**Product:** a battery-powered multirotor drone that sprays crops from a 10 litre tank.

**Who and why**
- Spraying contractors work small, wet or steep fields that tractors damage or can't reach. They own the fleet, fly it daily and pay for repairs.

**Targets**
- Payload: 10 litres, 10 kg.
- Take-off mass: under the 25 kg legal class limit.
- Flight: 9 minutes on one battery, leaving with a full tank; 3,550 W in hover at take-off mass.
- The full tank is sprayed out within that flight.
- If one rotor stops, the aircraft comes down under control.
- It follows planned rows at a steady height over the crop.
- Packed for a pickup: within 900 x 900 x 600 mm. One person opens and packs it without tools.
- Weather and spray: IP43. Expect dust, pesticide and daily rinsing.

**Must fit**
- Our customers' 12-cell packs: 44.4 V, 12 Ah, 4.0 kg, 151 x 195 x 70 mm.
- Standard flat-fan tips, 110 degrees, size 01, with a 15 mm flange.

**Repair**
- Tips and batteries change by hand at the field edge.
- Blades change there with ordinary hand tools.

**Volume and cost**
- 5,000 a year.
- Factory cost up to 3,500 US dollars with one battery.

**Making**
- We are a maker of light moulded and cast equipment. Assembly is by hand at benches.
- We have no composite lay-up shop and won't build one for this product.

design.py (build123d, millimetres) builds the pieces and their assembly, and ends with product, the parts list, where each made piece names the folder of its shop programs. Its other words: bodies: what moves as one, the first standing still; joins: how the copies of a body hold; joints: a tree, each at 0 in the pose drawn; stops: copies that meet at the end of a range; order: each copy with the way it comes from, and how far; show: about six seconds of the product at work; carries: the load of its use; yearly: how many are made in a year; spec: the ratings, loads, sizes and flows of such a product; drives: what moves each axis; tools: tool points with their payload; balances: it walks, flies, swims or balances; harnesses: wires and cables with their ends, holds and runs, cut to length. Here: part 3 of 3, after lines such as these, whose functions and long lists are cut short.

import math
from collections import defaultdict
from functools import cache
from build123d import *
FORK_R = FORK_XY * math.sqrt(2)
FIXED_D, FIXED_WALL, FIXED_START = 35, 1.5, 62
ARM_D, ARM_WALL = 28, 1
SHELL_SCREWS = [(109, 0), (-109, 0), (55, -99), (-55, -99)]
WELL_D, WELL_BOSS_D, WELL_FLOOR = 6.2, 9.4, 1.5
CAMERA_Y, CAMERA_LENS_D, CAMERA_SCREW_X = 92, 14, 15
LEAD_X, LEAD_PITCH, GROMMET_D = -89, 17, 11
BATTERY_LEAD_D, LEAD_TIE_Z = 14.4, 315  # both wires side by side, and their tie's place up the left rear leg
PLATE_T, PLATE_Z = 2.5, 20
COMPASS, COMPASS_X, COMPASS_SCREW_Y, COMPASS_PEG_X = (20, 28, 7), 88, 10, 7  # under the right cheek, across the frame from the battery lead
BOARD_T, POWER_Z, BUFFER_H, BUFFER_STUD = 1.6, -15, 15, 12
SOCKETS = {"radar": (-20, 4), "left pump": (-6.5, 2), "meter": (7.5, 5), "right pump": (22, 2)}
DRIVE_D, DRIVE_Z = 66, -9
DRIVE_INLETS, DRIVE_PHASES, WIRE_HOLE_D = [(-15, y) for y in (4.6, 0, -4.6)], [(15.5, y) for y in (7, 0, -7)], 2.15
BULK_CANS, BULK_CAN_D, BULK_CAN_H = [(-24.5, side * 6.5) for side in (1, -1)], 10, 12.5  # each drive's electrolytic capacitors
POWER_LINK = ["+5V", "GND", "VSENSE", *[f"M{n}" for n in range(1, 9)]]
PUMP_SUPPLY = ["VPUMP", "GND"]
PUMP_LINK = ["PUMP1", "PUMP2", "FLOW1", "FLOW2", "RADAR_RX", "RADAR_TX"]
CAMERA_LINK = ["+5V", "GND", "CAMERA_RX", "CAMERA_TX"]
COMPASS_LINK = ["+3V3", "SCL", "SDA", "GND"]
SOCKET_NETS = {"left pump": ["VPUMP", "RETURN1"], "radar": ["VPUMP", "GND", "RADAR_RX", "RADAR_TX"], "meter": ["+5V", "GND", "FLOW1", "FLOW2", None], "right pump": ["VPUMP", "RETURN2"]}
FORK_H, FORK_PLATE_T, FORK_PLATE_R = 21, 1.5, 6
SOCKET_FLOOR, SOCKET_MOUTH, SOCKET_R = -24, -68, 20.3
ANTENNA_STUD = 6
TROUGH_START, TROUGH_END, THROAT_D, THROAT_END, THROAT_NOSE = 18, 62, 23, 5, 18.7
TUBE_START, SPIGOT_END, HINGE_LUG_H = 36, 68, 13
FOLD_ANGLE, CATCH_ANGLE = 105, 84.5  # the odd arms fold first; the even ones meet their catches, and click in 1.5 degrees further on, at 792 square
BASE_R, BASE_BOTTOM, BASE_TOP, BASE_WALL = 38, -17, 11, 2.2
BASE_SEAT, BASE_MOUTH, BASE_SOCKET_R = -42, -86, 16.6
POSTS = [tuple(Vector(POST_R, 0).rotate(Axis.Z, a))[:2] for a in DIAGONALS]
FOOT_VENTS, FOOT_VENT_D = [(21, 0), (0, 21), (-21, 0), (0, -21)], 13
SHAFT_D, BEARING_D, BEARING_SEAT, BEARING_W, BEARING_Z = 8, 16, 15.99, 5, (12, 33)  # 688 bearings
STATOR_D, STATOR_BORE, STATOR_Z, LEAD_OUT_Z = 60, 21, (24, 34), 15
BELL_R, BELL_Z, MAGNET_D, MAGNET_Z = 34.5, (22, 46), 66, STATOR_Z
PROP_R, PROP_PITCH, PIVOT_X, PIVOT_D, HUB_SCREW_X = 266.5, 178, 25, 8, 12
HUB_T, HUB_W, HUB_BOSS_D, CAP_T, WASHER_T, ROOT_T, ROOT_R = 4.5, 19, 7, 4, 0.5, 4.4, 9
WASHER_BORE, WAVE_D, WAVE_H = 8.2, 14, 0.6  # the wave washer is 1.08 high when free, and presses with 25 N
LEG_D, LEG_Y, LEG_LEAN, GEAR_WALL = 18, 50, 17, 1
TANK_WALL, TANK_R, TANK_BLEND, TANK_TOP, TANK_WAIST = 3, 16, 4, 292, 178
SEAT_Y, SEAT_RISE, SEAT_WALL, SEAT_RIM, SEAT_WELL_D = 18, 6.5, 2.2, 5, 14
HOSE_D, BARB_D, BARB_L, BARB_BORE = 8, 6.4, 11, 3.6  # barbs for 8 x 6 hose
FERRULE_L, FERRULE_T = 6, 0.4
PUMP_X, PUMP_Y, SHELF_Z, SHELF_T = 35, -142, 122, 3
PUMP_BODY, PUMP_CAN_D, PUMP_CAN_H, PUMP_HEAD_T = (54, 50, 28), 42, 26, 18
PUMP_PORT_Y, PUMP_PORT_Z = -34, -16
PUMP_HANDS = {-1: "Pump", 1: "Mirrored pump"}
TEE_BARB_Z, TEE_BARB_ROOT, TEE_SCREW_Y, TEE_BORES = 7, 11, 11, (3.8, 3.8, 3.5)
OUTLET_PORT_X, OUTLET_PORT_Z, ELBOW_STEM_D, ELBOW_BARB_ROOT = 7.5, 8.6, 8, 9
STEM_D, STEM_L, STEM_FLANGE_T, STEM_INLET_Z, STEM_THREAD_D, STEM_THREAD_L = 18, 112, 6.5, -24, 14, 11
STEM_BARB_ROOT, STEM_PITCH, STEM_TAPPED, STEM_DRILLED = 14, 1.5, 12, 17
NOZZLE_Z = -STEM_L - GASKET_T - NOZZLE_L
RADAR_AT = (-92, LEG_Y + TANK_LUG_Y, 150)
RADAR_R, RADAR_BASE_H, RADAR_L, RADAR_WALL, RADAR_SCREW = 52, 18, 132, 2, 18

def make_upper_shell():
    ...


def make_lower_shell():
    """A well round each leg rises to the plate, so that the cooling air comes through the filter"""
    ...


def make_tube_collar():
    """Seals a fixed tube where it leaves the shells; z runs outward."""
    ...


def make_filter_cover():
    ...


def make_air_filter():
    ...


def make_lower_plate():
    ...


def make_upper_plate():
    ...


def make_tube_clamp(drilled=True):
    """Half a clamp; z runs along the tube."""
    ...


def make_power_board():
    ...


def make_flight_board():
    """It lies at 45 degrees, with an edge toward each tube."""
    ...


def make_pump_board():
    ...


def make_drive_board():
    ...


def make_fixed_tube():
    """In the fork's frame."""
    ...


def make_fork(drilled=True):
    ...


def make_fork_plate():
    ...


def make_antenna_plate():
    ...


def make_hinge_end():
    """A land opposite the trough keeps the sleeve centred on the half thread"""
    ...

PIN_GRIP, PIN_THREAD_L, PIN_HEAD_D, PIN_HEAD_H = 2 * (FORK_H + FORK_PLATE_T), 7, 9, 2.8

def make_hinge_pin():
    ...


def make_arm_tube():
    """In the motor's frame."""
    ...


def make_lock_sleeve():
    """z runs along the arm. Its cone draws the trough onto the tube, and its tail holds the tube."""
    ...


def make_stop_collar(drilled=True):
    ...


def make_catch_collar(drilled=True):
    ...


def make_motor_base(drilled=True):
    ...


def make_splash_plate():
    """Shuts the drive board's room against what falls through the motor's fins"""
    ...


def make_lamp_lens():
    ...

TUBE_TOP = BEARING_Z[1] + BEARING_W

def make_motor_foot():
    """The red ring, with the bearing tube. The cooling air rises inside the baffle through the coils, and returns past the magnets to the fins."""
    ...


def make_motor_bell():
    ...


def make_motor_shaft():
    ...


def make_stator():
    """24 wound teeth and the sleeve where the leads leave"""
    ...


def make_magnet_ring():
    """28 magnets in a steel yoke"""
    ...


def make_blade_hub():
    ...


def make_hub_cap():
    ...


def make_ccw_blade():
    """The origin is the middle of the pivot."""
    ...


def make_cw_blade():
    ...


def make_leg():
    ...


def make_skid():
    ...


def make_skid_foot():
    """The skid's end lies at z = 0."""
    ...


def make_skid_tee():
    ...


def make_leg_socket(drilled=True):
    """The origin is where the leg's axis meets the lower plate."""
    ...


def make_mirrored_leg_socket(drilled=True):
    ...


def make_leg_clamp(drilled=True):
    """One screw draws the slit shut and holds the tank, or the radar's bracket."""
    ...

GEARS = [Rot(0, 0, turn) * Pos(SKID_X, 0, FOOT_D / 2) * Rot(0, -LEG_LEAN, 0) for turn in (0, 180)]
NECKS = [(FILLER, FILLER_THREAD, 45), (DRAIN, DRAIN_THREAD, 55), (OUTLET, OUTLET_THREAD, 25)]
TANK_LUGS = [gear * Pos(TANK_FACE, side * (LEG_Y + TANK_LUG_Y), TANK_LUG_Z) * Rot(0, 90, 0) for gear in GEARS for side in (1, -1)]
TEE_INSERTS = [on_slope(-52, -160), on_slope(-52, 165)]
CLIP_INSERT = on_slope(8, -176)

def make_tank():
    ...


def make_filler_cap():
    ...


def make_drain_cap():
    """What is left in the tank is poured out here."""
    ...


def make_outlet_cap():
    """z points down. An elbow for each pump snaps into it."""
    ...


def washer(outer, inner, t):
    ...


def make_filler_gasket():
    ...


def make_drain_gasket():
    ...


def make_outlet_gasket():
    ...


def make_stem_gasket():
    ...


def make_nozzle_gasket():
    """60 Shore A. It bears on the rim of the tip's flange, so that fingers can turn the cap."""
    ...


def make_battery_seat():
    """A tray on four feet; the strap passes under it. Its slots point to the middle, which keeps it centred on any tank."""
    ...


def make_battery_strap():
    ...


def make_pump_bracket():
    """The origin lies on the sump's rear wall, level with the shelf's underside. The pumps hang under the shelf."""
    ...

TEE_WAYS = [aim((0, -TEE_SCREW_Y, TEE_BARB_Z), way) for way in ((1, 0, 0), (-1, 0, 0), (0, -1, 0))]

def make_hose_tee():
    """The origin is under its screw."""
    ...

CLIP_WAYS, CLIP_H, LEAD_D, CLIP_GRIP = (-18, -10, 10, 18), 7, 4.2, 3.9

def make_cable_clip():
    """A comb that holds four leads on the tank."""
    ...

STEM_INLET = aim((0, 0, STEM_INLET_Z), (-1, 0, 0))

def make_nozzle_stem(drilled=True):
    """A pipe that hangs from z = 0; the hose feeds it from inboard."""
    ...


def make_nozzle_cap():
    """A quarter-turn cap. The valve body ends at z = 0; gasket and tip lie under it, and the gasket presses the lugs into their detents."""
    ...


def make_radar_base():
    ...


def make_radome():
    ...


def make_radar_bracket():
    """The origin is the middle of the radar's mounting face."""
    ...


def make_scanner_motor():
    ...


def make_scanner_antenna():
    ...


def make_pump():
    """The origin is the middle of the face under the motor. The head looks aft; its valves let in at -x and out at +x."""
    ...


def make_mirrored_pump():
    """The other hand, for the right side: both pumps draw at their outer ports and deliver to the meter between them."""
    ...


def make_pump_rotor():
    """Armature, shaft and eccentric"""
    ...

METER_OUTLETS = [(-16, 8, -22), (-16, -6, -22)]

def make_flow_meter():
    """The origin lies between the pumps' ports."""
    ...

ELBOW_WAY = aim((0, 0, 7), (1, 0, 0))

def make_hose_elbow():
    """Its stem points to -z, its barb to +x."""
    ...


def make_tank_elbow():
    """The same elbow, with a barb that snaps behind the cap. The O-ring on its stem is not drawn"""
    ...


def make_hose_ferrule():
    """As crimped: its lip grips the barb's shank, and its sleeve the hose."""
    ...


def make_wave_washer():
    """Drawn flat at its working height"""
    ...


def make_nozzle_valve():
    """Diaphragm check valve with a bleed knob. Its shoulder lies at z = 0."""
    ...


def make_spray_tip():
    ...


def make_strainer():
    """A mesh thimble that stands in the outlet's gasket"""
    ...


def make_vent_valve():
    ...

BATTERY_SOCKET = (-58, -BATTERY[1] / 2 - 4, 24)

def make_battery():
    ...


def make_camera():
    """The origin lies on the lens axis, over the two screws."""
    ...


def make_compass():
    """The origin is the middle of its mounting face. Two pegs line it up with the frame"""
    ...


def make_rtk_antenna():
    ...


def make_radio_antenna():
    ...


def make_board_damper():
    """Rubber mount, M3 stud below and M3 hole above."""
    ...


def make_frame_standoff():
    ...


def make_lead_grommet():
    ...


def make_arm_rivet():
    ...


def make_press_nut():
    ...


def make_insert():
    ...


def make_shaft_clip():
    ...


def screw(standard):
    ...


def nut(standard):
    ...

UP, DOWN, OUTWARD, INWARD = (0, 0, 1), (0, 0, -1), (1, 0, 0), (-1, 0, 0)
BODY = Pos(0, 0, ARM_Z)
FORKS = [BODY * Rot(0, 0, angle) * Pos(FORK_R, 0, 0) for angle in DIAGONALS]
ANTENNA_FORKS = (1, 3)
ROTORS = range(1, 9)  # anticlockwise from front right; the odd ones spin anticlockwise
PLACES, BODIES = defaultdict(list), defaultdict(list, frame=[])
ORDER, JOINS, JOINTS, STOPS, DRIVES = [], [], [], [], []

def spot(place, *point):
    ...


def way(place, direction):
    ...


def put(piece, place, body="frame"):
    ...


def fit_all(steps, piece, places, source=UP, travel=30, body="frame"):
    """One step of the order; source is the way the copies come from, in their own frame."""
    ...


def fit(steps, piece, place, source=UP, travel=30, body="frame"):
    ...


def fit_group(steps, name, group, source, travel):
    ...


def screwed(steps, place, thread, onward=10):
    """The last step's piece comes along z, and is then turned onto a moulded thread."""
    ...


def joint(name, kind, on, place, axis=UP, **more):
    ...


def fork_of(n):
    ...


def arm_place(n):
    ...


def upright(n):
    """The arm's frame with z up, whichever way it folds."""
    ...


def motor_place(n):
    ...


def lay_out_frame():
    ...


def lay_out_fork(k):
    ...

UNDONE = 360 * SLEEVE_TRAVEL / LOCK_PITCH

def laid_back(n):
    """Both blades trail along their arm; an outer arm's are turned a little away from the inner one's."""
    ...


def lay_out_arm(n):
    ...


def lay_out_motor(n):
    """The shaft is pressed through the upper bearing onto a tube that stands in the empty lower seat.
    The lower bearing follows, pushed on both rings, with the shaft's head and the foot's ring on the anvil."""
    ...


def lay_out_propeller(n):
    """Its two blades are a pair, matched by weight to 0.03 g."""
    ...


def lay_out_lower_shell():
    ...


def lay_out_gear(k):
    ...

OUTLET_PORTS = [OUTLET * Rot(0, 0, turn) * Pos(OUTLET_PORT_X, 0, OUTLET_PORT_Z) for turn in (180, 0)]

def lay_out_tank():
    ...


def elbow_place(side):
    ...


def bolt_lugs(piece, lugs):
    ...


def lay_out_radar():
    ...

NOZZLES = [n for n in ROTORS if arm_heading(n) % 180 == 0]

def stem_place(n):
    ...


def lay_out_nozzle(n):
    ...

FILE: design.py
def close_up():
    fit(ORDER, "Cable clip", CLIP_INSERT)
    fit(ORDER, "Seat screw", CLIP_INSERT * Pos(0, 0, CLIP_H - 2))
    for name, (neck, thread, _) in zip(("filler", "drain"), NECKS):
        group = []
        cap = fit(group, f"{name.capitalize()} cap", neck, body=name)
        if name == "filler":
            JOINS.append([fit(group, "Vent valve", neck, body=name), cap, "snap"])
        fit(group, f"{name.capitalize()} gasket", neck, DOWN, body=name)
        fit_group(ORDER, name, group, way(neck, UP), 30)
        screwed(ORDER, neck, thread)
        joint(name, "screw", "frame", neck, range=[0, 1440], pitch=thread[1], comes_out=True)
    fit(ORDER, "Upper shell", BODY, travel=110)
    fit_all(ORDER, "Shell screw", [BODY * Pos(x, y, PLATE_Z + PLATE_T + WELL_FLOOR) for x, y in SHELL_SCREWS])
    seat = Pos(0, SEAT_Y, TANK_TOP)
    ORDER.append({"put": [put("Battery", seat * Pos(0, 0, SEAT_RISE))], "path": [[0, 0, SEAT_RIM + 0.5], [0, 320, 0]]})
    ORDER.append({"put": [put("Battery strap", seat)], "in_place": "wound"})
    JOINS.extend(["Battery strap-1", name, "tie"] for name in ("Battery-1", "Battery seat-1"))  # drawn tight and closed by hook and loop


lay_out_frame()
for k in range(4):
    lay_out_fork(k)
for lay_out in (lay_out_arm, lay_out_motor):
    for n in ROTORS:
        lay_out(n)
lay_out_lower_shell()
lay_out_gear(1)
lay_out_tank()
bolt_lugs("Lug screw", TANK_LUGS[2:])
lay_out_gear(0)
bolt_lugs("Lug screw", TANK_LUGS[:2])
lay_out_radar()
for n in NOZZLES:
    lay_out_nozzle(n)
close_up()
for n in ROTORS:
    lay_out_propeller(n)


# ---------------------------------------------------------------- wires and hoses
# VBAT    44.4 V, 80 A in hover and 144 A at peak: battery > Battery lead > power board. The pack has its own protection; pulling its plug isolates the aircraft.
# VPUMP   44.4 V, 1.9 A: 3 A fuse on the power board > Pump supply > pump board.
# +5V     1 A: converter on the power board > Power link > flight board and camera. The pump board has its own.
# +3V3    regulator on the flight board > its chips, and Compass link > compass, which is read over I2C.
# Motor n 10 A in hover, 18 A at peak, no encoder or brake: Arm n (VBAT, throttle Mn) > drive board, 25 A, with 240 uF at its inlet > Phases n.
# Pumps   0.8 A each: switches Q1 and Q2 of the pump board > their leads. Radar (0.3 A, serial) and flow meter (pulses): their
#         leads > pump board > Pump link > flight board. Camera: Camera link. Antennas: a coaxial lead each to the flight board.

HARNESSES = []
COLOURS = {"+5V": "red", "+3V3": "red", "VPUMP": "orange", "GND": "black"}
SIGNAL_COLOURS = ("white", "yellow", "green", "blue", "grey", "violet")
FLIGHT, POWER, PUMPS = "Flight board-1", "Power board-1", "Pump board-1"


def colour(net, pin):
    return COLOURS.get(net, SIGNAL_COLOURS[pin % len(SIGNAL_COLOURS)])


def end(copy, by, place, point, out=UP, **more):
    return {"on": copy, "by": by, "at": spot(place, *point), "out": way(place, out), **more}


def hold(place, point, along=OUTWARD, **more):
    return {"at": spot(place, *point), "along": way(place, along), **more}


def harness(name, ends, runs, **more):
    HARNESSES.append({"name": name, "ends": ends, "runs": runs, **more})


def wire_arm(n):
    """The slack for folding lies in the tubes. Silicone bonds the wires into the base, ahead of their solder joints; from there they arch over the capacitors."""
    fork, arm, motor, drive, side = FORKS[fork_of(n)], arm_place(n), motor_place(n), f"Drive board-{n}", 1 if n % 2 else -1
    tubes = [spot(fork, FIXED_START + 15 - FORK_R, 7 * side, -6), spot(fork, SOCKET_MOUTH, 8 * side, 0), spot(fork, -15, 7 * side, 0), spot(arm, TROUGH_START, 3, 0),
             spot(arm, SPIGOT_END, 0, 0), spot(motor, BASE_MOUTH, 0, 0)]
    pads = {name: {"board": drive, "ref": f"J{k}"} for k, name in enumerate(("plus", "throttle", "minus"), 1)}
    arches = [["fan", 35, spot(motor, BULK_CANS[0][0], y / 2, DRIVE_Z + BOARD_T + BULK_CAN_H + 2.5), name] for name, (_, y) in zip(pads, DRIVE_INLETS)]
    harness(f"Arm {n}", {"plug": {"board": POWER, "ref": f"J{n}", "keyed": "by a numbered sleeve"}, **pads}, [["plug", 775, *tubes, "fan"], *arches],
            after=f"@base {n}", holds={"fan": hold(motor, (-37, 0, 5.6), by="glue", on=f"Motor base-{n}")},
            wires=[["VBAT", "plug.1", "plus.1", "AWG16 silicone red", 10], [f"M{n}>PWM", "plug.2", "throttle.1", "AWG22 silicone white"], ["GND", "plug.3", "minus.1", "AWG16 silicone black", 10]])
    pads = {phase: {"board": drive, "ref": f"J{k}"} for k, phase in enumerate("ABC", 4)}
    harness(f"Phases {n}", {"winding": end(f"Stator-{n}", "lead", motor, (*FOOT_VENTS[1], LEAD_OUT_Z), DOWN, row=way(motor, OUTWARD)), **pads},
            [["winding", 39, spot(motor, -2, 12, 3), spot(motor, -9, 4, 3), "fan"], *(["fan", 25, phase] for phase in pads)], after=f"@base {n}", holds={"fan": hold(motor, (-2, 0, 4))},
            wires=[[phase, f"winding.{k}", f"{phase}.1", f"AWG18 silicone {shade}", 12] for k, (phase, shade) in enumerate(zip(pads, ("red", "yellow", "black")), 1)])


def link(name, first, second, nets, size, amps, *run):
    harness(name, {"a": first, "b": second}, [["a", *run, "b"]], after=FLIGHT,
            wires=[[net, f"a.{pin}", f"b.{pin}", f"{size} silicone {colour(net, pin)}", amps if net in COLOURS else 0.01] for pin, net in enumerate(nets, 1)])


def wire_body():
    link("Power link", {"board": POWER, "ref": "J9"}, {"board": FLIGHT, "ref": "J1"}, POWER_LINK, "AWG28", 0.6, 60, spot(BODY, 58, 1, 14), spot(BODY, 45, 8, 21))
    link("Pump link", {"board": FLIGHT, "ref": "J2"}, {"board": PUMPS, "ref": "J6"}, PUMP_LINK, "AWG28", 0, 130, spot(BODY, -6, -48, 16), spot(BODY, 12, -72, 5), spot(BODY, 10, -93, -18))
    link("Pump supply", {"board": POWER, "ref": "J10"}, {"board": PUMPS, "ref": "J5"}, PUMP_SUPPLY, "AWG22", 1.9, 100, spot(BODY, -4, -72, 10), spot(BODY, -10, -95, -10))
    link("Camera link", {"board": FLIGHT, "ref": "J3"}, end("Camera-1", "lead", BODY, (0, CAMERA_Y - 9, 0), (0, -1, 0), row=OUTWARD), CAMERA_LINK, "AWG28", 0.2, 60, spot(BODY, 7, 50, 16))
    compass = end("Compass-1", "lead", BODY * Pos(COMPASS_X, 0, PLATE_Z + PLATE_T), (-COMPASS[0] / 2, 0, COMPASS[2] / 2), INWARD, row=(0, 1, 0))
    link("Compass link", {"board": FLIGHT, "ref": "J4"}, compass, COMPASS_LINK, "AWG28", 0.01, 125, spot(BODY, -22, -10, 21), spot(BODY, 45, -8, 22))
    for count, k in enumerate(ANTENNA_FORKS, 1):
        for row, (antenna, up) in enumerate((("RTK antenna", 1), ("Radio antenna", -1)), 1):
            fork, side = FORKS[k], up * (2 - k)
            ends = {"antenna": end(f"{antenna}-{count}", "lead", fork, (0, 0, up * (FORK_H - 2.5)), (0, 0, -up)),
                    "plug": {"board": FLIGHT, "ref": f"J{row}{count}", "exit": way(fork, (0, side, 0)), "after": FLIGHT, "keyed": "by a coloured sleeve"}}
            harness(f"{antenna} lead {count}", ends, [["antenna", 390, spot(fork, -14, 0, 5 * up), spot(fork, -47, 4.5 * side, 10 * up), spot(fork, -160, 6 * side, 8), spot(fork, FIXED_START + 10 - FORK_R, 7 * side, 6), "plug"]],
                    after=f"@{antenna} {k}", cables=[{"kind": "coax", "d": 1.37, "from": "antenna", "to": "plug"}])
    pads = {"plus": {"board": POWER, "ref": "J11", "out": DOWN}, "minus": {"board": POWER, "ref": "J12", "out": DOWN}}
    plug = end("Battery-1", "XT90", Pos(0, SEAT_Y, TANK_TOP + SEAT_RISE), BATTERY_SOCKET, (0, -1, 0), row=OUTWARD, fitted_in_place=True, amps=90, mm2=14)  # an anti-spark plug of this size, with contacts for 90 A
    tie = hold(GEARS[1], (-(LEG_D + BATTERY_LEAD_D) / 2, LEG_Y, LEAD_TIE_Z), (0, -1, 0.35), tie="Leg-1", after="@gear 1")  # takes the pull on the plug off the solder joints
    harness("Battery lead", {"plug": plug, **pads}, [["plug", 135, [-86, -132, 320], [-110, -100, 308], "leg", 68, "fan"], *(["fan", 59, name] for name in pads)],
            after="@belly", holds={"leg": tie, "fan": hold(BODY, (LEAD_X, 0, -72), UP)},
            wires=[["VBAT", "plug.1", "plus.1", "AWG6 silicone red", 80], ["GND", "plug.2", "minus.1", "AWG6 silicone black", 80]])

def wire_spray_unit():
    """Four leads run down the tank's rear, side by side in one clip."""
    pump = lambda side: end(f"{PUMP_HANDS[side]}-1", "lead", Pos(side * PUMP_X, PUMP_Y, SHELF_Z), (0, -PUMP_CAN_D / 2, 18), (0, -1, 0))
    leads = {"radar": (end("Scanner motor-1", "lead", Pos(RADAR_AT), (-4, 0, 0), INWARD), 0.3, 370, [[-14, -210, 225], [-70, -205, 160], [-138, -120, 140], "leg", 165, [-140, 45, 152]]),
             "left pump": (pump(-1), 0.8, 205, [[-5, -210, 225], [-25, -205, 160]]),
             "meter": (end("Flow meter-1", "lead", Pos(0, PUMP_Y + PUMP_PORT_Y, SHELF_Z + PUMP_PORT_Z), (0, -8, 0), (0, -1, 0)), 0.02, 220, [[16, -210, 225], [6, -210, 135]]),
             "right pump": (pump(1), 0.8, 200, [[28, -210, 225], [33, -205, 160]])}
    for k, (name, x) in enumerate(zip(SOCKETS, CLIP_WAYS), 1):
        (unit, amps, length, run), nets = leads[name], [net for net in SOCKET_NETS[name] if net]
        holds = {"clip": hold(CLIP_INSERT, (x, 0, LEAD_D / 2), (0, 1, 0), by="Cable clip-1", after="Cable clip-1")}
        if "leg" in run:
            holds["leg"] = hold(GEARS[1], (-(LEG_D + LEAD_D) / 2, LEG_Y, 142), (0, -1, 0.3), tie="Leg-1")
        harness(f"{name.capitalize()} lead", {"plug": {"board": PUMPS, "ref": f"J{k}", "keyed": "by its place in the clip", "fitted_in_place": name == "radar"}, "unit": unit}, [["plug", 125, "clip", length, spot(CLIP_INSERT, x, -32, LEAD_D / 2), *run, "unit"]], after="@radar", holds=holds,
                cables=[{"kind": f"{len(nets)}x0.2 cable", "d": LEAD_D, "from": "plug", "to": "unit",
                         "cores": [[net, str(pin), str(pin), colour(net, pin), amps if pin < 3 else 0.01] for pin, net in enumerate(nets, 1)]}])


def hose(name, shade, first, second, run, holds={}):
    harness(name, {"a": first, "b": second}, [["a", *run, "b"]], after="Cable clip-1", holds=holds, cables=[{"kind": f"{shade} PU hose", "d": HOSE_D, "from": "a", "to": "b"}])


def on_barb(copy, place, root):
    """A hose's end, in its ferrule."""
    body = next(name for name, members in BODIES.items() if copy in members)
    JOINS.append([fit(ORDER, "Hose ferrule", place * Pos(0, 0, root), travel=BARB_L + 1, body=body), copy, "crimp"])
    return end(copy, "fitting", place, (0, 0, root + FERRULE_T))


def plumb():
    """Each pump feeds one pair of nozzles: the rear pair through blue hoses, the front pair through yellow ones."""
    for k, side in enumerate((-1, 1), 1):
        hose(f"Suction hose {k}", ("blue", "yellow")[k - 1], on_barb(f"Tank elbow-{k}", OUTLET_PORTS[k - 1] * ELBOW_WAY.location, ELBOW_BARB_ROOT),
             on_barb(f"Hose elbow-{k}", elbow_place(side) * ELBOW_WAY.location, ELBOW_BARB_ROOT), [160, [76 * side, -98, 73]])
    tee = lambda k, branch: on_barb(f"Hose tee-{k + 1}", TEE_INSERTS[k] * TEE_WAYS[branch].location, TEE_BARB_ROOT)
    meter = [on_barb("Flow meter-1", Pos(0, PUMP_Y + PUMP_PORT_Y + y, SHELF_Z + PUMP_PORT_Z + z) * Rot(0, -90, 0), -x) for x, y, z in METER_OUTLETS]
    hose("Rear feed hose", "blue", meter[1], tee(0, 2), [277, [-72, -200, 100], [-62, -228, 180], [-53, -226, 240]])
    ties = {name: hold(GEARS[1], (-(LEG_D + HOSE_D) / 2, side * LEG_Y, z), (0, -1, 0.35), tie=f"Leg-{k}") for k, (name, side, z) in enumerate((("rear leg", 1, 84), ("front leg", -1, 108)), 1)}
    hose("Front feed hose", "yellow", meter[0], tee(1, 2), [232, [-135, -140, 80], "rear leg", 104, "front leg", 365, [-145, 150, 150], [-90, 232, 215], [-58, 236, 268]], ties)
    for n in NOZZLES:
        k, side = fork_of(n), 1 if n % 2 else -1
        front, right = k < 2, k in (0, 3)
        ties = {name: hold(FORKS[k], (x, 0, -(FIXED_D + HOSE_D) / 2), tie=f"Fixed tube-{k + 1}") for name, x in (("root", -190), ("fork", -110))}
        ties |= {name: hold(upright(n), (x, 0, -(ARM_D + HOSE_D) / 2), tie=f"Arm tube-{n}") for name, x in (("elbow", 175), ("wrist", 265))}
        start = [spot(TEE_INSERTS[front], (95 if right else -60) * (-1 if front else 1), -TEE_SCREW_Y, 9 if right else 22)]
        hose(f"Nozzle hose {n}", "yellow" if front else "blue", tee(front, front == right), on_barb(f"Nozzle stem-{NOZZLES.index(n) + 1}", stem_place(n) * STEM_INLET.location, STEM_BARB_ROOT),
             [{3: 175, 4: 190, 7: 280, 8: 260}[n], *start, "root", 81, "fork", 290, spot(FORKS[k], 10, 42 * side, -52), "elbow", 91, "wrist", 142], ties)


for n in ROTORS:
    wire_arm(n)
wire_body()
wire_spray_unit()
plumb()


def cut_thread(male, d, pitch, start, end, place=Location()):
    return {"male": male, "d": d, "pitch": pitch, "from": spot(place, 0, 0, start), "to": spot(place, 0, 0, end)}


NYLON, WHITE, BLACK = ("PA6-GF30", "#232426 plastic"), ("PC-ABS", "#f1f2f4 plastic"), "#1b1c1e paint"
RUBBER, CAP = ("rubber EPDM", "black rubber"), ("PP", "#232426 plastic")
SHEET, TUBE = ("aluminium 5052-H32", "black anodised aluminium"), ("aluminium 6061-T6", "black anodised aluminium")
MADE = {
    "Upper shell": WHITE, "Lower shell": WHITE, "Tube collar": RUBBER, "Filter cover": ("PC-ABS", "#232426 plastic"), "Air filter": ("foam", "dark grey foam"),
    "Lower plate": ("phenolic laminate", "#1b1c1e plastic"), "Upper plate": ("phenolic laminate", "#1b1c1e plastic"),
    **{name: ("FR4", "green") for name in ("Power board", "Flight board", "Pump board", "Drive board")},
    **{name: NYLON for name in ("Fork", "Hinge end", "Stop collar", "Catch collar", "Motor base", "Skid tee", "Leg clamp", "Battery seat", "Pump bracket", "Cable clip", "Nozzle stem")},
    "Fork plate": SHEET, "Antenna plate": SHEET, "Radar bracket": SHEET, "Splash plate": SHEET,
    "Hinge pin": ("stainless steel 304", "stainless steel"), "Lamp lens": ("PC", "#e6ece8 plastic"), "Motor shaft": ("stainless steel 420", "stainless steel"),
    "Lock sleeve": ("PA6", "#232426 plastic"), "Motor foot": ("aluminium A380", "#c8281e paint"),
    **{name: ("aluminium A380", BLACK) for name in ("Tube clamp", "Motor bell", "Blade hub", "Hub cap", "Leg socket", "Mirrored leg socket")},
    "CCW blade": ("PA6-GF30", "#3a3d42 plastic"), "CW blade": ("PA6-GF30", "#3a3d42 plastic"),
    "Leg": TUBE, "Skid": TUBE, "Skid foot": RUBBER,
    "Tank": ("HDPE", "#e6dcbc plastic"), "Filler cap": CAP, "Drain cap": CAP, "Outlet cap": CAP, "Hose tee": CAP, "Nozzle cap": ("PA6-GF30", "#e0692c plastic"),
    **{f"{name} gasket": ("rubber FKM", "black rubber") for name in ("Filler", "Drain", "Outlet", "Stem", "Nozzle")},
    "Radar base": ("PC-ABS", "#232426 plastic"), "Radome": ("PC-ABS", "#8c8d86 plastic"),
}
# Screws and studs in metal threads have thread locker, unless their nut has a nylon ring
STANDARD = {
    "Clamp bolt": "ISO4762 M3x50", "Camera screw": "ISO7380 M3x6", "Shell screw": "ISO7380 M3x10", "Hub screw": "ISO7380 M3x20", "Leg bolt": "ISO7380 M3x35",
    "Motor screw": "ISO4762 M3x10", "Fork bolt": "ISO4762 M4x55", "Seat screw": "ISO7380 M4x10", "Tee screw": "ISO7380 M4x16", "Lug screw": "ISO7380 M4x20",
    "Radar screw": "ISO4762 M3x12", "Radar bolt": "ISO7380 M4x25",
    "Base screw": "TAPPING 2.9x16", "Short tapping screw": "TAPPING 2.9x9.5", "Long tapping screw": "TAPPING 2.9x13", "Board screw": "TAPPING 2.2x6.5",
    "M3 nut": "ISO10511 M3", "M4 nut": "ISO10511 M4", "Antenna nut": "ISO4035 M6", "Press nut": "CLINCH M3", "Insert": "INSERT M4x6",
    "Shaft clip": "DIN6799 6", "Bearing outer ring": "BEARING 688", "Bearing inner ring": "BEARING 688",
}
MOTOR = "frameless brushless outrunner motor 6010, 130 rpm/V, 44.4 V 770 W"
PUMP, MIRRORED_PUMP = (f"diaphragm pump with motor, 48 V 35 W, 1.8 L/min, 4 bar, inlet on the {hand}" for hand in ("left", "right"))
SCANNER = "24 GHz radar scanner with motor, 48 V 12 W"
# what it is sold as, material, finish, grams
UNITS = {
    "Fixed tube": ("carbon fibre tube 35 x 32, cut and drilled", "carbon fibre", "#26282b plastic", 78),
    "Arm tube": ("carbon fibre tube 28 x 26, cut and drilled", "carbon fibre", "#26282b plastic", 46),
    "Stator": (MOTOR, "copper", "copper", 115), "Magnet ring": (MOTOR, "steel", "steel", 45),
    "Pump": (PUMP, "PA6-GF30", "#1d1d1f plastic", 110), "Pump rotor": (PUMP, "steel", "steel", 55),
    "Mirrored pump": (MIRRORED_PUMP, "PA6-GF30", "#1d1d1f plastic", 110), "Mirrored pump rotor": (MIRRORED_PUMP, "steel", "steel", 55),
    "Scanner motor": (SCANNER, "aluminium", "aluminium", 150), "Scanner antenna": (SCANNER, "FR4", "green", 110),
    "Battery": ("lithium polymer battery 12S 44.4 V 12000 mAh with protection and thermistor", "ABS", "#2b2c30 plastic", 4000),
    "Battery strap": ("hook-and-loop webbing strap 25 mm", "fabric", "#7a1d22 fabric", 12),
    "Camera": ("camera module 5 V 1 W, 123 degree lens", "ABS", "black plastic", 16),
    "Compass": ("compass module, three-axis magnetometer, I2C, 3.3 V", "ABS", "black plastic", 5),
    "RTK antenna": ("helical GNSS antenna 25 x 80, M6 stud", "ABS", "#232426 plastic", 24),
    "Radio antenna": ("rod antenna 100 long, M6 stud", "ABS", "#232426 plastic", 11),
    "Flow meter": ("two-channel turbine flow meter 5 V", "PP", "#1d1d1f plastic", 25),
    "Hose elbow": ("stem elbow 8 to hose barb 6", "PP", "#1d1d1f plastic", 3),
    "Tank elbow": ("snap-in tank elbow 8 with FKM O-ring, to hose barb 6", "PP", "#1d1d1f plastic", 3),
    "Hose ferrule": ("crimp ferrule for 8 mm hose, stainless", "stainless steel 304", "stainless steel", 0.6),
    "Nozzle valve": ("nozzle body with diaphragm check valve and bleed knob", "PP", "#232426 plastic", 22),
    "Spray tip": ("flat fan spray tip 110-01", "acetal (POM)", "#e0692c plastic", 2),
    "Strainer": ("suction strainer 28, 50 mesh", "stainless steel 304", "stainless steel", 5),
    "Vent valve": ("umbrella vent valve 12", "silicone", "#b5342a rubber", 0.3),
    "Board damper": ("rubber buffer mount 8 x 15 M3, stud and tapped hole", "rubber", "black rubber", 2.5),
    "Board spacer": ("aluminium spacer 3.2 x 6 x 5", "aluminium", "aluminium", 0.3),
    "Frame standoff": ("hexagon standoff M3 x 40, aluminium", "aluminium", "aluminium", 2.5),
    "Lead grommet": ("rubber grommet 7.4 x 11", "rubber", "black rubber", 0.6),
    "Arm rivet": ("blind rivet 3.2 x 8, dome, stainless, grip 3 to 5", "stainless steel 304", "stainless steel", 0.6),
    "Blade washer": ("PTFE shim washer 8.2 x 16 x 0.5", "PTFE", "white plastic", 0.2),
    "Wave washer": ("wave spring washer 8 x 14 x 0.15, for 8 mm shaft, 25 N", "stainless spring steel 301", "stainless steel", 0.12),
}
THREADS = {
    "Hinge pin": [cut_thread(True, 4, 0.7, -PIN_GRIP, -PIN_GRIP - PIN_THREAD_L)],
    "Motor foot": [cut_thread(False, 3, 0.5, BASE_TOP, 18, Pos(x, y)) for x, y in POSTS],
    "Motor bell": [cut_thread(False, 3, 0.5, BELL_Z[1], TUBE_TOP + 1, Pos(side * HUB_SCREW_X, 0)) for side in (1, -1)],
    "Nozzle stem": [cut_thread(False, STEM_THREAD_D, STEM_PITCH, -STEM_L, STEM_TAPPED - STEM_L)],
    "Nozzle valve": [cut_thread(True, STEM_THREAD_D, STEM_PITCH, 0, STEM_THREAD_L)],
    "Scanner motor": [cut_thread(False, 3, 0.5, 2.5, 10, Pos(0, side * RADAR_SCREW)) for side in (1, -1)],
    "Camera": [cut_thread(False, 3, 0.5, -PLATE_Z, 5 - PLATE_Z, Pos(side * CAMERA_SCREW_X, 0)) for side in (1, -1)],
    "Compass": [cut_thread(False, 3, 0.5, 0, 5, Pos(0, side * COMPASS_SCREW_Y)) for side in (1, -1)],
    "RTK antenna": [cut_thread(True, ANTENNA_STUD, 1, 0, -5)],
    "Radio antenna": [cut_thread(True, ANTENNA_STUD, 1, 0, -5)],
    "Board damper": [cut_thread(True, 3, 0.5, 0, -BUFFER_STUD), cut_thread(False, 3, 0.5, BUFFER_H, BUFFER_H - 6)],
    "Frame standoff": [cut_thread(False, 3, 0.5, side * PLATE_Z, side * (PLATE_Z - 9)) for side in (1, -1)],
}
PIECES = {name: {"folder": name.lower().replace(" ", "_"), "material": material, "finish": finish} for name, (material, finish) in MADE.items()}
PIECES |= {name: {"bought": standard + " A2", "finish": "blackened steel"} if name.endswith(("screw", "bolt")) else {"bought": standard} for name, standard in STANDARD.items()}
PIECES |= {name: dict(zip(("bought", "material", "finish", "grams"), unit)) for name, unit in UNITS.items()}
for name, threads in THREADS.items():
    PIECES[name]["threads"] = threads
PIECES["Clamp bolt"]["bought"] = STANDARD["Clamp bolt"]  # class 12.9, dry under the shell
PIECES["Arm rivet"]["set"] = PIECES["Hose ferrule"]["set"] = True
PIECES["Wave washer"]["flexible"] = True


def swing(arms, angle, seconds):
    return {"move": {f"fold {n}": angle for n in arms}, "seconds": seconds}


def fly(turns, pumped, seconds):
    rotors = {f"rotor {n}": turns * (360 if n % 2 else -360) for n in ROTORS}
    return {"move": rotors | {"radar": 90 * turns, "left pump": pumped, "right pump": pumped}, "seconds": seconds, "steady": True}


SHOW = [
    {"move": {name: angle for n in ROTORS for name, angle in ({f"lock {n}": UNDONE} | laid_back(n)).items()}, "seconds": 0.6},
    swing(ROTORS[::2], FOLD_ANGLE, 0.4), swing(ROTORS[1::2], CATCH_ANGLE, 0.4), swing(ROTORS[1::2], 0, 0.4), swing(ROTORS[::2], 0, 0.4),
    {"move": {name: 0 for n in ROTORS for name in (f"lock {n}", f"blade {n}a", f"blade {n}b")}, "seconds": 0.6},
    fly(2, 0, 1), fly(10, 2880, 2.5),
]


def copies(name, shape):
    return [place * shape for place in PLACES[name]]


if __name__ == "__main__":
    assembly = Compound(children=[
        *copies("Lower plate", make_lower_plate()),  # Lower plate
        *copies("Press nut", make_press_nut()),  # Press nut
        *copies("Board spacer", washer(6, 3.2, POWER_Z + PLATE_Z)),  # Board spacer
        *copies("Power board", make_power_board()),  # Power board
        *copies("Board damper", make_board_damper()),  # Board damper
        *copies("Camera", make_camera()),  # Camera
        *copies("Camera screw", screw(STANDARD["Camera screw"])),  # Camera screw
        *copies("Tube clamp", make_tube_clamp()),  # Tube clamp
        *copies("Fixed tube", make_fixed_tube()),  # Fixed tube
        *copies("Frame standoff", make_frame_standoff()),  # Frame standoff
        *copies("Upper plate", make_upper_plate()),  # Upper plate
        *copies("Compass", make_compass()),  # Compass
        *copies("Clamp bolt", screw(STANDARD["Clamp bolt"])),  # Clamp bolt
        *copies("M3 nut", nut(STANDARD["M3 nut"])),  # M3 nut
        *copies("Tube collar", make_tube_collar()),  # Tube collar
        *copies("Fork", make_fork()),  # Fork
        *copies("Fork plate", make_fork_plate()),  # Fork plate
        *copies("Short tapping screw", screw(STANDARD["Short tapping screw"])),  # Short tapping screw
        *copies("Fork bolt", screw(STANDARD["Fork bolt"])),  # Fork bolt
        *copies("M4 nut", nut(STANDARD["M4 nut"])),  # M4 nut
        *copies("Antenna plate", make_antenna_plate()),  # Antenna plate
        *copies("RTK antenna", make_rtk_antenna()),  # RTK antenna
        *copies("Antenna nut", nut(STANDARD["Antenna nut"])),  # Antenna nut
        *copies("Radio antenna", make_radio_antenna()),  # Radio antenna
        *copies("Arm tube", make_arm_tube()),  # Arm tube
        *copies("Hinge end", make_hinge_end()),  # Hinge end
        *copies("Hinge pin", make_hinge_pin()),  # Hinge pin
        *copies("Lock sleeve", make_lock_sleeve()),  # Lock sleeve
        *copies("Catch collar", make_catch_collar()),  # Catch collar
        *copies("Long tapping screw", screw(STANDARD["Long tapping screw"])),  # Long tapping screw
        *copies("Motor base", make_motor_base()),  # Motor base
        *copies("Lamp lens", make_lamp_lens()),  # Lamp lens
        *copies("Drive board", make_drive_board()),  # Drive board
        *copies("Board screw", screw(STANDARD["Board screw"])),  # Board screw
        *copies("Arm rivet", make_arm_rivet()),  # Arm rivet
        *copies("Base screw", screw(STANDARD["Base screw"])),  # Base screw
        *copies("Stop collar", make_stop_collar()),  # Stop collar
        *copies("Motor foot", make_motor_foot()),  # Motor foot
        *copies("Motor bell", make_motor_bell()),  # Motor bell
        *copies("Magnet ring", make_magnet_ring()),  # Magnet ring
        *copies("Motor shaft", make_motor_shaft()),  # Motor shaft
        *copies("Bearing outer ring", washer(BEARING_D, 10.7, BEARING_W)),  # Bearing outer ring
        *copies("Bearing inner ring", washer(10.6, SHAFT_D, BEARING_W)),  # Bearing inner ring
        *copies("Stator", make_stator()),  # Stator
        *copies("Shaft clip", make_shaft_clip()),  # Shaft clip
        *copies("Splash plate", make_splash_plate()),  # Splash plate
        *copies("Motor screw", screw(STANDARD["Motor screw"])),  # Motor screw
        *copies("Flight board", make_flight_board()),  # Flight board
        *copies("Lower shell", make_lower_shell()),  # Lower shell
        *copies("Pump board", make_pump_board()),  # Pump board
        *copies("Lead grommet", make_lead_grommet()),  # Lead grommet
        *copies("Air filter", make_air_filter()),  # Air filter
        *copies("Filter cover", make_filter_cover()),  # Filter cover
        *copies("Shell screw", screw(STANDARD["Shell screw"])),  # Shell screw
        *copies("Leg socket", make_leg_socket()),  # Leg socket
        *copies("Mirrored leg socket", make_mirrored_leg_socket()),  # Mirrored leg socket
        *copies("Skid", make_skid()),  # Skid
        *copies("Skid tee", make_skid_tee()),  # Skid tee
        *copies("Leg", make_leg()),  # Leg
        *copies("Leg bolt", screw(STANDARD["Leg bolt"])),  # Leg bolt
        *copies("Skid foot", make_skid_foot()),  # Skid foot
        *copies("Leg clamp", make_leg_clamp()),  # Leg clamp
        *copies("Tank", make_tank()),  # Tank
        *copies("Insert", make_insert()),  # Insert
        *copies("Strainer", make_strainer()),  # Strainer
        *copies("Outlet gasket", make_outlet_gasket()),  # Outlet gasket
        *copies("Outlet cap", make_outlet_cap()),  # Outlet cap
        *copies("Tank elbow", make_tank_elbow()),  # Tank elbow
        *copies("Battery seat", make_battery_seat()),  # Battery seat
        *copies("Seat screw", screw(STANDARD["Seat screw"])),  # Seat screw
        *copies("Hose tee", make_hose_tee()),  # Hose tee
        *copies("Tee screw", screw(STANDARD["Tee screw"])),  # Tee screw
        *copies("Pump bracket", make_pump_bracket()),  # Pump bracket
        *copies("Flow meter", make_flow_meter()),  # Flow meter
        *copies("Pump", make_pump()),  # Pump
        *copies("Pump rotor", make_pump_rotor()),  # Pump rotor
        *copies("Mirrored pump", make_mirrored_pump()),  # Mirrored pump
        *copies("Mirrored pump rotor", make_pump_rotor()),  # Mirrored pump rotor
        *copies("Hose elbow", make_hose_elbow()),  # Hose elbow
        *copies("Lug screw", screw(STANDARD["Lug screw"])),  # Lug screw
        *copies("Radar base", make_radar_base()),  # Radar base
        *copies("Scanner motor", make_scanner_motor()),  # Scanner motor
        *copies("Scanner antenna", make_scanner_antenna()),  # Scanner antenna
        *copies("Radar bracket", make_radar_bracket()),  # Radar bracket
        *copies("Radar screw", screw(STANDARD["Radar screw"])),  # Radar screw
        *copies("Radome", make_radome()),  # Radome
        *copies("Radar bolt", screw(STANDARD["Radar bolt"])),  # Radar bolt
        *copies("Nozzle stem", make_nozzle_stem()),  # Nozzle stem
        *copies("Stem gasket", make_stem_gasket()),  # Stem gasket
        *copies("Nozzle valve", make_nozzle_valve()),  # Nozzle valve
        *copies("Nozzle gasket", make_nozzle_gasket()),  # Nozzle gasket
        *copies("Spray tip", make_spray_tip()),  # Spray tip
        *copies("Nozzle cap", make_nozzle_cap()),  # Nozzle cap
        *copies("Cable clip", make_cable_clip()),  # Cable clip
        *copies("Filler cap", make_filler_cap()),  # Filler cap
        *copies("Vent valve", make_vent_valve()),  # Vent valve
        *copies("Filler gasket", make_filler_gasket()),  # Filler gasket
        *copies("Drain cap", make_drain_cap()),  # Drain cap
        *copies("Drain gasket", make_drain_gasket()),  # Drain gasket
        *copies("Upper shell", make_upper_shell()),  # Upper shell
        *copies("Battery", make_battery()),  # Battery
        *copies("Battery strap", make_battery_strap()),  # Battery strap
        *copies("Blade hub", make_blade_hub()),  # Blade hub
        *copies("Wave washer", make_wave_washer()),  # Wave washer
        *copies("Blade washer", washer(16, WASHER_BORE, WASHER_T)),  # Blade washer
        *copies("CCW blade", make_ccw_blade()),  # CCW blade
        *copies("Hub cap", make_hub_cap()),  # Hub cap
        *copies("Hub screw", screw(STANDARD["Hub screw"])),  # Hub screw
        *copies("CW blade", make_cw_blade()),  # CW blade
        *copies("Hose ferrule", make_hose_ferrule()),  # Hose ferrule
    ])

product = {
    "name": "Spraying octocopter, 10 litres",
    "yearly": 5000,
    "pieces": PIECES,
    "bodies": BODIES,
    "joins": JOINS,
    "joints": JOINTS,
    "stops": STOPS,
    "drives": DRIVES,
    "order": ORDER,
    "harnesses": HARNESSES,
    "balances": True,
    "tools": [{"on": "Tank-1", "at": [0, -10, 225], "payload_kg": 10}],
    "carries": [{"on": ["Tank-1"], "newtons": 100}],
    "show": SHOW,
    "spec": {"grams": 13800, "volts": 44.4, "watts": 3550, "ip": 43, "run_hours": 0.15,  # 9.8 kg dry, and the battery
             "flows": [{"of": "water", "bar": 3, "in": spot(stem_place(n) * STEM_INLET.location, 0, 0, STEM_BARB_ROOT + BARB_L - 1), "out": spot(stem_place(n), 0, 0, NOZZLE_Z - 14.5), "bore": 0.8} for n in NOZZLES[:1]]},  # one of four alike
}
